Hello,

We sell timing-belt tools to small garages. We need a hand tool that locks the two camshaft sprockets of a twin-cam engine while the belt is off. Without one, the valve springs turn the cams and the timing is lost. We expect to sell 20,000 a year.

One tool should suit most engines. The sprockets of a pair are equal, with 34 to 50 teeth at 9.525 mm pitch or 40 to 60 at 8 mm, and grooves about 3 mm deep. The gap between their rims is 8 to 55 mm. Bolt heads up to 40 mm across stand up to 8 mm proud of the sprocket faces. There is 25 mm of free depth behind the faces. In front there is 60 mm to the bodywork, and the tool has to go in through that.

Wiped with a rag, it must hold 3 N m on one camshaft. That camshaft may turn 3 degrees at most, or the belt goes on a tooth out. If somebody jerks a camshaft with 9 N m, the tool may slip but not break. It needn't hold while a sprocket bolt is undone.

It is set by hand, with no loose pieces to drop. Anything tightened by hand must survive twice normal hand torque. It mustn't mark the sprockets, must stand oil, fuel and 80 °C, and must be bright enough that nobody cranks the engine with it in place. It should weigh under 100 g and fit a 130 x 100 x 60 mm tray.

We aim at 2.50 euros to make, including tooling spread over three years. We are an ordinary hand-tool maker: we have presses, lathes, mills, welding and plastics moulding, use outside foundries and platers, and buy springs, rubber and fasteners from catalogues.

Regards

The designer's answer:

**What the sprockets ask for**

The belt grooves are the only positive hold on a sprocket, so the tool puts teeth into them. Two teeth per sprocket locate it. Their spacing has to suit the whole range. I take the chord 2.5 mm inside the pitch circle:

- Seven pitches of 9.525 mm: 59 mm on 34 teeth, 61 mm on 42, 62 mm on 50.
- Eight pitches of 8 mm: 57 mm on 40 teeth, 60 mm on 60.

Teeth about 61 mm apart, with slim crests that can sit off-centre in a groove, cover most of this. The small 8 mm sprockets come off worst.

The grooves may also lie up to half a pitch off the line between the camshafts, which is 5.3° on 34 teeth. So each pair of teeth must be free to turn before it is locked.

**How much has to be held**

With one camshaft loaded, the moment falls in a straight line from 3 N m there to zero at the other camshaft. The worst case is small sprockets far apart: the locking points are 89 mm apart, each 34 mm from its camshaft. The nearer one then carries 3 x (89 + 34)/157 = 2.35 N m.

The 9 N m jerk, taken by one tooth at 49 mm radius, is 9/0.049 = 184 N. I design for 220 N.

**A bar, two jaws and two knobs**

Two swivelling jaws hang under a bar. One turns on a stud in a round hole, and the other slides and turns on a stud in a slot. Only the distance between the studs matters, so a second slot would add nothing.

| Question | Chosen | Weighed against it | Why that loses |
|---|---|---|---|
| Setting the span | jaw slid by hand, then clamped | screw that spreads the jaws | 54 mm of span at 0.8 mm pitch is 68 turns |
| Locking the angle | plain friction faces | radial serrations | 1.5 mm teeth at 10 mm radius make 8.6° steps; half a step moves a tooth 2.3 mm, most of a groove's depth |
| Body material | glass-filled nylon | die-cast aluminium | the same 44 cm³ would weigh 119 g, and metal can mark sprockets |
| Knob | moulded over a standard bolt | catalogue knob with 16 or 20 mm stud | 16 mm doesn't fill the nut; 20 mm sticks out 2 mm against the sprocket |

**Span and length**

The rims pass 13.5 to 17 mm behind the studs, so the studs must stand 35 to 89 mm apart. The slot allows 31 to 95 mm. With 11.5 mm of bar beyond each end position, the bar is 118 mm long.

**Making friction enough**

A knob turned with 1.5 N m pulls with about 1.5/(0.23 x 0.005) = 1,300 N. On flat faces most of the pressure would sit under the 12.5 mm boss, at a mean radius of about 5 mm. With wiped faces (friction 0.2) that holds 0.2 x 1,300 x 0.005 = 1.3 N m, which is too little.

So the jaw's top is recessed 0.15 mm round the stud, over 19 x 23 mm. The bar then grips on lands about 10 mm out, and holds 2.6 N m.

The bar bridges the recess like a spring, which keeps some clamp force as the nylon settles. The recess is shallow so that its floor backs the bar up when a knob is overtightened.

**Fitting between the sprockets and the bodywork**

- The jaw's block is 10 mm deep. It lies against the sprocket's face and carries the bar over the 8 mm bolt heads.
- Its front stays 23 mm from the nearest camshaft axis, clear of a 20 mm bolt radius.
- The blades reach 20 mm behind the face. Their backs taper by 9° to enter narrow gaps.
- The bar is 7 mm high, the washer 1 mm and the knob 15.5 mm. With the blades, the tool is 53.5 mm high.
- The stud projects 17.5 mm from the hub. It passes right through the nut and stops 0.5 mm short of the jaw's underside. That doesn't surely keep steel off the sprocket, as a bolt may be 0.42 mm over length and the bar can sag 0.15 mm into the recess. The knob's mould must set the bolt's depth by its tip.

**Keeping the bar stiff and light**

The bar is a tray with a 3.5 to 4.5 mm floor, a 1.5 mm rim and slanted ribs. It is weakest beside the 3 mm spine between boss and slot, where I is about 314 mm⁴. There 220 N on a tooth, 17.4 mm below the neutral axis, gives 220 x 17.4 x 4.55/314 = 55 MPa. The tooth's sideways offset adds about 15 MPa, against about 110 MPa for the conditioned nylon. Ribs sweep into the rim there with 8 mm radii.

**Pieces and processes**

Three moulds are justified by 20,000 tools a year. The price aim decides that both jaws are one moulding turned half round, and that nothing is machined or painted.

| Piece | Count | Material | Process and what it asks |
|---|---|---|---|
| Bar | 1 | PA6-GF30, red | injection moulded; 1.5° draft, pockets open upward, parting 0.8 mm below the top |
| Jaw | 2 | PA6-GF30, red | moulded round its nut; parted at the block's underside, draft both ways, block cored from below |
| Knob | 2 | PA6-GF30, black | moulded over its bolt; parted at the grip's lower edge, lobes cored from below |
| Stud | 2 | steel | bought, ISO 4017 M5x25 |
| Nut | 2 | steel, class 8, zinc plated | bought, DIN 6923 M5 flange nut |
| Washer | 2 | steel, zinc plated | bought, M5, 12 x 1 mm |

The washer bridges the slot. It bears on about 46 mm² of the slot's walls, so 1,300 N gives 28 MPa.

**Putting it together**

1. Mould the jaws round their nuts and the knobs over their bolts, and trim the gates.
2. Stand both jaws in a fixture, blades down and backs toward each other.
3. Lay the bar on them, ribs up, then a washer over the hole and one over the slot.
4. Screw in both knobs, check travel and swivel, and snug them.

**Check against the brief**

| Target | Verdict |
|---|---|
| 9.525 mm sprockets, 34 to 50 teeth | to be tested; estimated entry 2.1 to 2.7 mm |
| 8 mm sprockets, 40 to 60 teeth | to be tested from 48 teeth up (2.0 to 2.5 mm); missed in part at 40 to 46, where entry falls to 1.2 to 1.9 mm and half a groove is 1.5 mm. The teeth must stand closer together, by an amount to be worked out on both pitches, as large 9.525 mm sprockets lose entry by it |
| Gap 8 to 55 mm | met once seated; studs need 35 to 89 mm and have 31 to 95 mm. With the largest sprockets 8 mm apart, the 4 mm left is too little to draw the teeth back, so they must be slid in along the grooves |
| Bolt heads 8 mm proud, 40 mm across | met; 10 mm under the bar, 23 mm radius clear |
| 25 mm behind, 60 mm in front | met; 20 mm and 53.5 mm |
| 3 N m, wiped | to be tested, as the margin is thin; 3 x 2.6/2.35 = 3.3 N m at a friction of 0.2 |
| 3° of movement | to be tested; estimate up to about 2.5° at 3 N m |
| 9 N m without breaking | to be tested; at 220 N the estimates, local peaks included, are 93 MPa in the bar and 105 MPa in the jaw's sharpest corner, against 110 MPa |
| Twice hand torque | to be tested with a dry thread (weld line estimated at 63 of 66 MPa); missed with an oiled thread, where it reaches 74 MPa. The jaw's recess must be shallower, so that its floor takes load sooner; the depth has to be worked out, as the bar mustn't touch it at 1.5 N m |
| Set by hand, no loose pieces | met in use: half a turn frees a jaw; missed if a knob is unscrewed by about 7.5 turns, which lets its jaw fall off. Each stud's end must be upset below its nut after assembly, which leaves at most 1 mm of gap for wiping the friction faces |
| No marks on sprockets | missed with the longest bolts, which can stand 0.42 + 0.15 - 0.5 = 0.07 mm proud of the jaw; to be tested once the knob's mould sets their depth, so that only nylon touches the sprockets |
| Oil, fuel, 80 °C | nylon resists oil and fuel; 80 °C isn't shown, as the 110 MPa holds at room temperature. The 9 N m and twice-torque sums have to be worked out again with the hot strength before release, and hot clamp force is to be tested |
| Bright | met; bar and jaws are red |
| Under 100 g | met; 76 g, of which about 16 g is steel |
| Tray 130 x 100 x 60 mm | met; up to 120 x 89 x 53.5 mm, as the knobs can overhang the bar's ends |
| 2.50 euros | not costed; one jaw mould, coloured nylon and standard fasteners serve it |

Trade-offs that I accept, except the last:

- Friction depends on clean faces. Dry ones hold about 4.5 N m on one camshaft, oily ones only about half the target.
- If both camshafts pull in opposite senses, the studs see the full torque, and wiped faces hold only about 2.6 N m on each.
- With the studs under 39 mm apart, a jaw meets the other before 15° of swivel unless both turn together.
- A blade loaded with 200 N only on its lowest quarter would be overstressed, so the jaws must lie against the sprocket faces. This one stays open, as a 9 N m jerk gives 184 N: the blades must be made stronger, or the bar must carry a warning to push them home.

The model below has none of the changes named above yet. Next:

1. Calculate the weld line again at 3 N m, oiled, and the bar's sag at 1.5 N m, find a recess depth that suits both despite moulding scatter, and try it on samples.
2. Lay out the grooves of the smallest and largest sprockets; if no spacing serves all, ask the buyer whether 40 to 46 teeth matter.
3. Try on samples, with the shortest and longest bolts of a delivery, that the knobs stay on, no steel touches the sprockets, the jaws still come free and a rag gets in.
4. Work out the 9 N m and twice-torque sums with the nylon's strength at 80 °C, and choose between stronger blades and a warning.

All four hold up the release: the first two alter the jaw's mould, the third shows whether a jaw can still drop off and whether its friction faces can be wiped, and the fourth may alter the mouldings again.

design.py (build123d, millimetres) builds the pieces and their assembly, and ends with product, the parts list, where each made piece names the folder of its shop programs. Its other words: bodies: what moves as one, the first standing still; joins: how the copies of a body hold; joints: a tree, each at 0 in the pose drawn; after: joints that move first; holds_by: the pair that keeps a setting, or hand, or load; stops: copies that meet at the end of a range; order: each copy with the way it comes from, and how far; show: about six seconds of the product at work; comes_out: pulls right out; yearly: how many are made in a year; spec: the ratings, loads, sizes and flows of such a product.

FILE: design.py
"""Twin-cam sprocket locking clamp: a slotted bar, and two swivelling jaws that two star knobs clamp against it."""
from math import cos, radians, sin, tan

from build123d import *


NYLON = "PA6-GF30"
DRAFT, EDGE_R = 1.5, 0.5

# Fasteners: ISO 4017 M5x25 bolt, DIN 6923 M5 flange nut, NF E 25-513 M5 washer, medium series
THREAD, PITCH, CLEAR_D, HEX_AF = 5, 0.8, 5.5, 8
STUD_L, HEAD_H = 25, 3.5
NUT_H, FLANGE_D, FLANGE_T, FLANGE_SLOPE_H = 5, 11.8, 1, 0.8
NUT_BORE = 4.1  # inside the thread, where the mould's pin stands
WASHER_D, WASHER_BORE, WASHER_T = 12, 5.3, 1

# Bar: origin in the middle of its underside
BAR_L, BAR_W, BAR_H, BAR_R = 118, 24.5, 7, 3.5
BAR_PARTING, BAR_LEDGE = BAR_H - 0.8, 0.1
RIM, SPINE, BOSS_D = 1.5, 3, 12.5
POCKET, SHALLOW_POCKET, POCKET_R, FLOOR_R = 3.5, 2.5, 0.6, 0.3
SWEEPS = [(-32, 11, 8), (-27, 11, 8), (-23, 2, 2)]  # x, y, radius of the wide corners where the bar is weakest
PIVOT_X, SLOT_FROM, SLOT_TO = -47.5, -16.5, 47.5
SLOT_WAIST, SLOT_LEDGE = BAR_H - 2, 0.1
RIB, RIB_ROOT_Y, CROSS_RIB_X = 1.5, 4, 35
RIBS = [(-50.5, 138, RIB), (-45.5, 30, RIB), (-15.5, 146, RIB), (-8, 30, 2),  # root x, angle, thickness
        (CROSS_RIB_X, 90, 1), (45, 31, RIB)]
PAD_D, PAD_H, PAD_Y = 5.5, 0.8, 8.5  # one each side of the boss
MARK_D, MARK_DEPTH = 2.8, 0.15
MARKS = [(PIVOT_X, 4.6), (-21.5, 0), (-2.5, 5), (48.5, 4.5)]  # both sides

# Jaw: origin on the stud's axis in the block's underside, +x toward the sprocket
JAW_H, JAW_BACK, JAW_FRONT, JAW_DRAFT, JAW_EDGE_R = 10, -14.5, 9, 2, 0.7
SWELLING_D, SWELLING_R = 21, 5
RECESS_X, RECESS_L, RECESS_W, RECESS_DEPTH = -2, 23, 19, 0.15
SHOULDER_Y, SHOULDER_ANGLE, SHOULDER_R, NOTCH_R = 17, 25, 4.5, 7.5
KNEE_Y, KNEE_R = 36.5, 8
ARM_ANGLE, ARM_L, ARM_T, TIP_R = 35, 10, 5.5, 1.1
WEB_T, WEB_X, WEB_R = 1.8, -2.5, 1.2
BLADE_H, BLADE_FROM, BLADE_R = 20, 25.5, 0.8
HEEL_W, HEEL_R = 2, 3
BLADE_DRAFT, BLADE_TAPER, BLADE_LEDGE = 1, 9, 0.1
TOOTH, HOLLOW = (-3, 28.7), (-5.7, 33.8)  # set in to span seven sprocket pitches of 9.525 or eight of 8
BEAD = (-4.5, 37.3)
RELIEF, GULLET = (-11.2, 33.6), (-10.2, 35.8)  # root of the tooth, clear of the sprocket's crests
CREST, FLARE_R, FLARE_H = (-5, 30.7), 1.3, 1  # middle of the rounded crest, and the cone on it
GRIP_AT, GRIP_W, GRIP_R = (3.5, 7.7), 2, 0.7
GRIP_PROUD, GRIP_UP, GRIP_DOWN = 1.2, 6.5, 4.5
JAW_WALL, JAW_ROOF, JAW_RIB, JAW_RIB_PITCH = 2.5, 3.5, 2, 11
CORE_END, CORE_R = 21, 1.5  # the arms' roots beyond it stay solid
NUT_BOSS_D, NUT_PIN_D = 15.5, 6.5
NUT_SEAT = JAW_H - JAW_ROOF

# Knob: origin in the hub's face
KNOB_H, KNOB_DRAFT = 15.5, 2
LOBES, LOBE_R, VALLEY_R = 5, 2.4, 5.5
STAR = [15.5, 7.7]  # radii of the star's points and valleys before they are rounded
DOME_D, CROWN, CROWN_EDGE_R = 26, 1.2, 4.5
HUB_D, HUB_H, HUB_R = 11, 6, 0.8
STUD_SUNK = 7.5
LOBE_CORE_D, LOBE_CORE_AT, LOBE_CORE_DEPTH = 3.6, 8.6, 6.5

SLIDER_X, SWIVEL, KNOB_TURNS = 35, 3, (22, 45)
JAW_Z = BLADE_H
BAR_Z = JAW_Z + JAW_H
WASHER_Z = BAR_Z + BAR_H
KNOB_Z = WASHER_Z + WASHER_T
NUT_Z = JAW_Z + NUT_SEAT

UP, DOWN = (0, 0, 1), (0, 0, -1)
FROM_ROOT = (Align.MIN, Align.CENTER)
STANDING = (Align.CENTER, Align.CENTER, Align.MIN)


def stud_ways(width):
    """The bar's pivot hole and slot in plan, at the given width."""
    with BuildSketch() as ways:
        SlotCenterPoint(((SLOT_FROM + SLOT_TO) / 2, 0), (SLOT_TO, 0), width)
        with Locations((PIVOT_X, 0)):
            Circle(width / 2)
    return ways.sketch


def nearest(sketch, point):
    """The corner of a sketch that lies nearest to a point."""
    return sketch.vertices().sort_by_distance(point)[0]


def pocket(plan, depth, way):
    """The room of a moulded pocket that sinks from its plan along way: drafted, with a rounded floor."""
    inward = Axis(plan.center(), way)
    with BuildPart() as room:
        extrude(plan, depth, dir=way)
        draft(room.faces().sort_by(inward)[1:-1], Plane(plan.center(), z_dir=way), DRAFT)
        fillet(room.edges().group_by(inward)[-1], FLOOR_R)
    return room.part


def make_bar():
    with BuildPart() as bar:
        with BuildSketch(Plane.XY.offset(BAR_PARTING)) as outline:
            RectangleRounded(BAR_L, BAR_W, BAR_R)
        extrude(amount=-BAR_PARTING, taper=DRAFT)
        extrude(offset(outline.sketch, -BAR_LEDGE, mode=Mode.PRIVATE), BAR_H - BAR_PARTING, taper=DRAFT)
        fillet(bar.edges().group_by(Axis.Z)[-1], EDGE_R)

        # Pockets between rim, slot wall, pivot boss, spine and ribs
        with BuildSketch(Plane.XY.offset(BAR_H), mode=Mode.PRIVATE) as pockets:
            Rectangle(BAR_L - 2 * RIM, BAR_W - 2 * RIM)
            add(stud_ways(BOSS_D), mode=Mode.SUBTRACT)
            with Locations((PIVOT_X, 0)):
                Rectangle(SLOT_FROM - PIVOT_X, SPINE, align=FROM_ROOT, mode=Mode.SUBTRACT)
            for x, angle, thickness in RIBS:
                with Locations(*[Location((x, side * RIB_ROOT_Y), side * angle) for side in (1, -1)]):
                    Rectangle(BAR_W, thickness, align=FROM_ROOT, mode=Mode.SUBTRACT)
            sweeps = {nearest(pockets, (x, side * y)): radius for x, y, radius in SWEEPS for side in (1, -1)}
            fillet(pockets.vertices() - list(sweeps), POCKET_R)
            for corner, radius in sweeps.items():
                fillet(nearest(pockets, corner), radius)
        for plan in pockets.sketch.faces():
            depth = SHALLOW_POCKET if 0 < plan.center().X < CROSS_RIB_X else POCKET
            add(pocket(plan, depth, DOWN), mode=Mode.SUBTRACT)
        with BuildSketch(Plane.XY.offset(BAR_H - POCKET)):
            with Locations((PIVOT_X, PAD_Y), (PIVOT_X, -PAD_Y)):
                Circle(PAD_D / 2)
        extrude(amount=PAD_H, taper=DRAFT)

        # Slot and pivot hole for the M5 studs, widening both ways from a waist
        with BuildSketch(Plane.XY.offset(SLOT_WAIST)):
            add(stud_ways(CLEAR_D))
        extrude(amount=-SLOT_WAIST, taper=-DRAFT, mode=Mode.SUBTRACT)
        with BuildSketch(Plane.XY.offset(SLOT_WAIST)):
            add(stud_ways(CLEAR_D + 2 * SLOT_LEDGE))
        extrude(amount=BAR_H - SLOT_WAIST, taper=-DRAFT, mode=Mode.SUBTRACT)

        # Ejector marks
        with BuildSketch(Plane.XY.offset(BAR_H)):
            with Locations(*[(x, side * y) for x, y in MARKS for side in (1, -1)]):
                Circle(MARK_D / 2)
        extrude(amount=-MARK_DEPTH, mode=Mode.SUBTRACT)
    return bar.part


def on_arm(along, across):
    """A point of the jaw's plan, measured from the knee along the arm's back and across the arm."""
    a = radians(ARM_ANGLE)
    return Vector(JAW_BACK + along * sin(a) + across * cos(a), KNEE_Y + along * cos(a) - across * sin(a))


def on_shoulder(x, inset=0):
    """The point at x on the block's slanted shoulder, or on a line inset from it."""
    a = radians(SHOULDER_ANGLE)
    return Vector(x, SHOULDER_Y + (JAW_FRONT - x) * tan(a) - inset / cos(a))


def upright(edges):
    """The edges that run along the pull."""
    return edges.filter_by(lambda e: abs(e.tangent_at().Z) > 0.8)


def jaw_blade():
    """The blade under one arm, with its tooth."""
    knee, heel = on_arm(0, 0), BLADE_FROM - HEEL_R
    lean = on_arm(0, 1) - knee + Vector(0, 0, tan(radians(BLADE_TAPER)))
    with BuildPart() as blade:
        with BuildSketch():
            Polygon((JAW_BACK, heel), (JAW_BACK + HEEL_W, heel), RELIEF, TOOTH, HOLLOW, BEAD, GULLET,
                    on_arm(ARM_L, ARM_T), on_arm(ARM_L, 0), knee, align=None)
            offset(amount=BLADE_LEDGE, kind=Kind.INTERSECTION)
        extrude(amount=-BLADE_H)
        draft(blade.faces().sort_by(Axis.Z)[1:-1], Plane.XY, -BLADE_DRAFT)

        # The back tapers, so that the blade slips in between close sprockets
        split(bisect_by=Plane(on_arm(0, -BLADE_LEDGE), z_dir=lean))
        fillet(upright(blade.edges()).sort_by(Axis.Y)[2:].sort_by_distance(knee)[1:], BLADE_R)
        fillet(upright(blade.edges()).sort_by_distance(knee)[0], KNEE_R)

        # The inner end is cut back to a round heel, which blends the blade into the block
        with BuildSketch(Plane.YZ) as room:
            Polygon((0, 0), (0, -BLADE_H), (BLADE_FROM + BLADE_H * tan(radians(BLADE_DRAFT)), -BLADE_H),
                    (BLADE_FROM, 0), align=None)
            fillet(nearest(room, (BLADE_FROM, 0)), HEEL_R)
        extrude(amount=2 * JAW_BACK, mode=Mode.SUBTRACT)
        fillet(blade.edges().group_by(Axis.Z)[0], EDGE_R)

        # A small cone blends the tooth's crest into the web
        with Locations((*CREST, -FLARE_H)):
            Cone(EDGE_R, FLARE_R, FLARE_H, align=STANDING)
    return blade.part


def jaw_grips():
    """The two ribs on the back of one arm, fattest at the parting line."""
    with BuildPart() as grips:
        with BuildSketch() as plan:
            with Locations(*[Location(on_arm(along, -GRIP_PROUD), -ARM_ANGLE) for along in GRIP_AT]):
                RectangleRounded(ARM_T / 2, GRIP_W, GRIP_R, align=FROM_ROOT)
        extrude(amount=GRIP_UP, taper=DRAFT)
        extrude(plan.sketch, -GRIP_DOWN, taper=DRAFT)
        ends = grips.edges().group_by(Axis.Z)
        fillet(ends[0] + ends[-1], GRIP_R / 2)
    return grips.part


def jaw_hollow():
    """The plan of the room that is cored out of the block."""
    back, front = JAW_BACK + JAW_WALL, JAW_FRONT - JAW_WALL
    with BuildSketch() as hollow:
        Polygon((front, 0), on_shoulder(front, JAW_WALL), on_shoulder(back, JAW_WALL), (back, 0), align=None)
        mirror(about=Plane.XZ)
        Rectangle(-2 * JAW_BACK, 2 * CORE_END, mode=Mode.INTERSECT)
    return hollow.sketch


def make_jaw():
    shoulder = Axis(on_shoulder(JAW_FRONT), on_shoulder(0) - on_shoulder(JAW_FRONT))
    notch = shoulder.intersect(Axis(on_arm(0, ARM_T), on_arm(1, 0) - on_arm(0, 0)))
    with BuildPart() as jaw:
        with BuildSketch() as plan:
            with BuildLine():
                FilletPolyline((JAW_FRONT, 0), on_shoulder(JAW_FRONT), notch, on_arm(ARM_L, ARM_T), on_arm(ARM_L, 0),
                               on_arm(0, 0), (JAW_BACK, 0), radius=[SHOULDER_R, NOTCH_R, TIP_R, TIP_R, KNEE_R])
                mirror(about=Plane.XZ)
            make_face()
            Circle(SWELLING_D / 2)
            fillet(plan.vertices().filter_by(lambda v: 0 < abs(v.Y) < SWELLING_D / 2 and v.X > 0), SWELLING_R)
        extrude(amount=JAW_H)
        draft(jaw.faces().sort_by(Axis.Z)[1:-1], Plane.XY, JAW_DRAFT)
        fillet(jaw.edges().group_by(Axis.Z)[-1], JAW_EDGE_R)

        # A web over each tooth braces the arm and blends into the notch
        with BuildSketch() as webs:
            Polygon(on_shoulder(WEB_X, JAW_WALL / 2), BEAD, on_arm(ARM_T / 2, ARM_T / 2),
                    (JAW_BACK + JAW_WALL, BLADE_FROM), align=None)
            fillet(nearest(webs, BEAD), BLADE_R)
            mirror(about=Plane.XZ)
        extrude(amount=WEB_T, taper=JAW_DRAFT)
        fillet(jaw.faces().filter_by(Axis.Z).group_by(Axis.Z)[1].edges().filter_by(Edge.is_interior), WEB_R)

        # The top is recessed round the stud, so that the bar grips it far out, where friction holds most;
        # the floor of the recess backs the bar up when a knob is overtightened
        with BuildSketch(Plane.XY.offset(JAW_H)):
            with Locations((RECESS_X, 0)):
                SlotOverall(RECESS_L, RECESS_W, rotation=90)
        extrude(amount=-RECESS_DEPTH, taper=JAW_DRAFT, mode=Mode.SUBTRACT)

        for feature in (jaw_blade(), jaw_grips()):
            add([feature, feature.mirror(Plane.XZ)])

        # The block is cored from below, between ribs and the nut's boss
        with BuildSketch(mode=Mode.PRIVATE) as cores:
            add(jaw_hollow())
            Circle(NUT_BOSS_D / 2, mode=Mode.SUBTRACT)
            with GridLocations(0, JAW_RIB_PITCH, 1, 3):
                Rectangle(-2 * JAW_BACK, JAW_RIB, mode=Mode.SUBTRACT)
            fillet(cores.vertices(), CORE_R)
        add([pocket(core, JAW_H - JAW_ROOF, UP) for core in cores.sketch.faces()], mode=Mode.SUBTRACT)

        # Moulded round the flange nut, which stands flange up on a core pin
        add(Location((0, 0, NUT_SEAT), (180, 0, 0)) * make_nut(), mode=Mode.SUBTRACT)
        Hole(NUT_PIN_D / 2)
    return jaw.part


def make_knob():
    with BuildPart() as knob:
        with BuildSketch(Plane.XY.offset(HUB_H)):
            with BuildLine():
                corners = [Vector(r, 0).rotate(Axis.Z, k * 180 / LOBES) for k, r in enumerate(STAR * LOBES)]
                FilletPolyline(*corners, radius=[LOBE_R, VALLEY_R] * LOBES, close=True)
            make_face()
        extrude(amount=KNOB_H)
        draft(knob.faces().sort_by(Axis.Z)[1:-1], Plane.XY.offset(HUB_H), KNOB_DRAFT)

        # Domed top that rolls off over the lobes
        with BuildSketch(Plane.XZ) as dome:
            with BuildLine():
                crown = TangentArc((0, KNOB_H), (DOME_D / 2, KNOB_H - CROWN), tangent=(1, 0))
                Polyline(crown @ 1, (DOME_D / 2, 0), (0, 0), crown @ 0)
            make_face()
            fillet(nearest(dome, crown @ 1), CROWN_EDGE_R)
        revolve(axis=Axis.Z, mode=Mode.INTERSECT)
        brim = knob.edges().filter_by(GeomType.BSPLINE).filter_by(lambda e: e.bounding_box().min.Z > KNOB_H / 2)
        fillet(brim, EDGE_R)

        with BuildSketch():
            Circle(HUB_D / 2)
        extrude(amount=HUB_H, taper=-KNOB_DRAFT)
        fillet(knob.faces().filter_by(Axis.Z).sort_by(Axis.Z)[1].inner_wires().edges(), HUB_R)

        # The lobes are cored from below
        with BuildSketch(Plane.XY.offset(HUB_H)):
            with PolarLocations(LOBE_CORE_AT, LOBES):
                Circle(LOBE_CORE_D / 2)
        extrude(amount=LOBE_CORE_DEPTH, taper=KNOB_DRAFT, mode=Mode.SUBTRACT)

        # Moulded over the bolt's head
        add(Pos(0, 0, STUD_SUNK) * make_stud(), mode=Mode.SUBTRACT)
    return knob.part


def make_stud():
    with BuildPart() as stud:
        with BuildSketch():
            RegularPolygon(HEX_AF / 2, 6, major_radius=False)
        extrude(amount=HEAD_H)
        with BuildSketch():
            Circle(THREAD / 2)
        extrude(amount=-STUD_L)
    return stud.part


def make_nut(bore=THREAD):
    with BuildPart() as nut:
        with BuildSketch():
            RegularPolygon(HEX_AF / 2, 6, major_radius=False)
        extrude(amount=NUT_H)
        Cylinder(FLANGE_D / 2, FLANGE_T, align=STANDING)
        with Locations((0, 0, FLANGE_T)):
            Cone(FLANGE_D / 2, HEX_AF / 2 - EDGE_R, FLANGE_SLOPE_H, align=STANDING)
        Hole(bore / 2)
    return nut.part


def make_washer():
    with BuildPart() as washer:
        Cylinder(WASHER_D / 2, WASHER_T, align=STANDING)
        Hole(WASHER_BORE / 2)
    return washer.part


if __name__ == "__main__":
    bar, jaw, knob = make_bar(), make_jaw(), make_knob()
    stud, nut, washer = make_stud(), make_nut(), make_washer()
    jaws = [(PIVOT_X, 180 + SWIVEL), (SLIDER_X, 0)]
    knobs = list(zip((PIVOT_X, SLIDER_X), KNOB_TURNS))
    assembly = Compound(children=[
        Location((0, 0, BAR_Z)) * bar,  # Bar-1
        *[Location((x, 0, JAW_Z), turn) * jaw for x, turn in jaws],  # Jaw
        *[Location((x, 0, NUT_Z), (180, 0, -turn)) * nut for x, turn in jaws],  # Nut
        *[Location((x, 0, WASHER_Z)) * washer for x, _ in knobs],  # Washer
        *[Location((x, 0, KNOB_Z), turn) * knob for x, turn in knobs],  # Knob
        *[Location((x, 0, KNOB_Z + STUD_SUNK), turn) * stud for x, turn in knobs],  # Stud
    ])

SLACK = 180  # half a turn frees a jaw
RUN_OUT = 360 * (NUT_Z - (KNOB_Z + STUD_SUNK - STUD_L)) / PITCH
PLAY = (CLEAR_D - THREAD) / 2
SPAN = [SLOT_FROM - PLAY - SLIDER_X, SLOT_TO + PLAY - SLIDER_X]
KNOB_TORQUE = 1.5  # N m by hand
JAW_TORQUE = 3.5
TOOTH_LOAD, SIDE_LOAD = 220, 65
TOOTH_AT = [SLIDER_X + CREST[0], -CREST[1], JAW_Z - BLADE_H / 4]
RED, BLACK = "#e23a42 plastic", "#34353c plastic"

product = {
    "name": "Twin-cam sprocket locking clamp",
    "yearly": 20000,
    "pieces": {
        "Bar": {"folder": "bar", "material": NYLON, "finish": RED},
        "Jaw": {"folder": "jaw", "material": NYLON, "finish": RED},
        "Knob": {"folder": "knob", "material": NYLON, "finish": BLACK},
        "Stud": {"bought": f"ISO4017 M{THREAD}x{STUD_L}"},
        "Nut": {"bought": f"flange nut M{THREAD}, smooth, class 8, zinc plated, DIN 6923",
                "material": "steel, class 8", "finish": "zinc steel", "grams": 2.1,
                "threads": [{"male": False, "d": THREAD, "pitch": PITCH, "from": [0, 0, 0], "to": [0, 0, NUT_H]}]},
        "Washer": {"bought": f"plain washer M{THREAD}, {WASHER_D} x {WASHER_T}, zinc plated, NF E 25-513 M",
                   "material": "steel", "finish": "zinc steel", "grams": 0.7},
    },
    # The washers are loose on their studs when slack
    "bodies": {
        "bar": ["Bar-1", "Washer-1"],
        "slider": ["Washer-2"],
        "pivot jaw": ["Jaw-1", "Nut-1"],
        "pivot knob": ["Knob-1", "Stud-1"],
        "sliding jaw": ["Jaw-2", "Nut-2"],
        "sliding knob": ["Knob-2", "Stud-2"],
    },
    "joins": [["Jaw-1", "Nut-1", "overmould"], ["Jaw-2", "Nut-2", "overmould"],
              ["Knob-1", "Stud-1", "overmould"], ["Knob-2", "Stud-2", "overmould"]],
    "joints": [
        # Only the last half millimetre inward needs the pivot jaw slack and square
        {"name": "span", "type": "slide", "on": "bar", "moves": "slider", "at": [SLIDER_X, 0, BAR_Z],
         "axis": [1, 0, 0], "range": SPAN, "holds_by": ["Washer-2", "Bar-1"],
         "after": {"slide lock": SLACK, "pivot lock": SLACK, "pivot": -SWIVEL}},
        # A slack jaw turns all round and locks at any angle; it falls off when its knob is right out
        {"name": "pivot", "type": "hinge", "on": "bar", "moves": "pivot jaw", "at": [PIVOT_X, 0, BAR_Z],
         "axis": UP, "holds_by": ["Jaw-1", "Bar-1"], "after": {"pivot lock": SLACK}},
        {"name": "swivel", "type": "hinge", "on": "slider", "moves": "sliding jaw", "at": [SLIDER_X, 0, BAR_Z],
         "axis": UP, "holds_by": ["Jaw-2", "Bar-1"], "after": {"slide lock": SLACK}},
        {"name": "pivot lock", "type": "screw", "on": "pivot jaw", "moves": "pivot knob",
         "at": [PIVOT_X, 0, KNOB_Z], "axis": UP, "pitch": PITCH, "range": [0, RUN_OUT], "comes_out": True},
        {"name": "slide lock", "type": "screw", "on": "sliding jaw", "moves": "sliding knob",
         "at": [SLIDER_X, 0, KNOB_Z], "axis": UP, "pitch": PITCH, "range": [0, RUN_OUT], "comes_out": True},
    ],
    "stops": [{"joint": "span", "at": end, "between": ["Stud-2", "Bar-1"]} for end in SPAN],
    "order": [
        {"group": "pivot jaw", "steps": [{"put": ["Nut-1"]}, {"put": ["Jaw-1"], "from": UP, "travel": 30}]},
        {"put": ["@pivot jaw"]},
        {"group": "sliding jaw", "steps": [{"put": ["Nut-2"]}, {"put": ["Jaw-2"], "from": UP, "travel": 30}]},
        {"put": ["@sliding jaw"], "from": UP, "travel": 35},
        {"put": ["Bar-1"], "from": UP, "travel": 20},
        {"put": ["Washer-1", "Washer-2"], "from": UP, "travel": 10},
        {"group": "pivot knob", "steps": [{"put": ["Stud-1"]}, {"put": ["Knob-1"], "from": UP, "travel": 15}]},
        {"put": ["@pivot knob"], "from": UP, "travel": 25},
        {"group": "sliding knob", "steps": [{"put": ["Stud-2"]}, {"put": ["Knob-2"], "from": UP, "travel": 15}]},
        {"put": ["@sliding knob"], "from": UP, "travel": 25},
    ],
    "show": [
        {"move": {"pivot lock": SLACK, "slide lock": SLACK}, "seconds": 1},
        {"move": {"span": -42}, "seconds": 1.2},
        {"move": {"span": 8}, "seconds": 1.4},
        {"move": {"pivot": 15, "swivel": -15}, "seconds": 0.8},
        {"move": {"pivot": -SWIVEL, "swivel": 0}, "seconds": 0.7},
        {"move": {"pivot lock": 0, "slide lock": 0}, "seconds": 1},
    ],

    "spec": {
        "size": [BAR_L, None, None],
        "loads": [
            {"joint": "pivot lock", "newton_metres": KNOB_TORQUE},
            {"joint": "slide lock", "newton_metres": KNOB_TORQUE},
            {"joint": "pivot", "newton_metres": JAW_TORQUE},
            {"joint": "swivel", "newton_metres": JAW_TORQUE},
            {"on": "Jaw-2", "newtons": TOOTH_LOAD, "way": [-1, 0, 0], "at": TOOTH_AT},
            {"on": "Jaw-2", "newtons": SIDE_LOAD, "way": [0, -1, 0], "at": TOOTH_AT},
        ],
    },
}
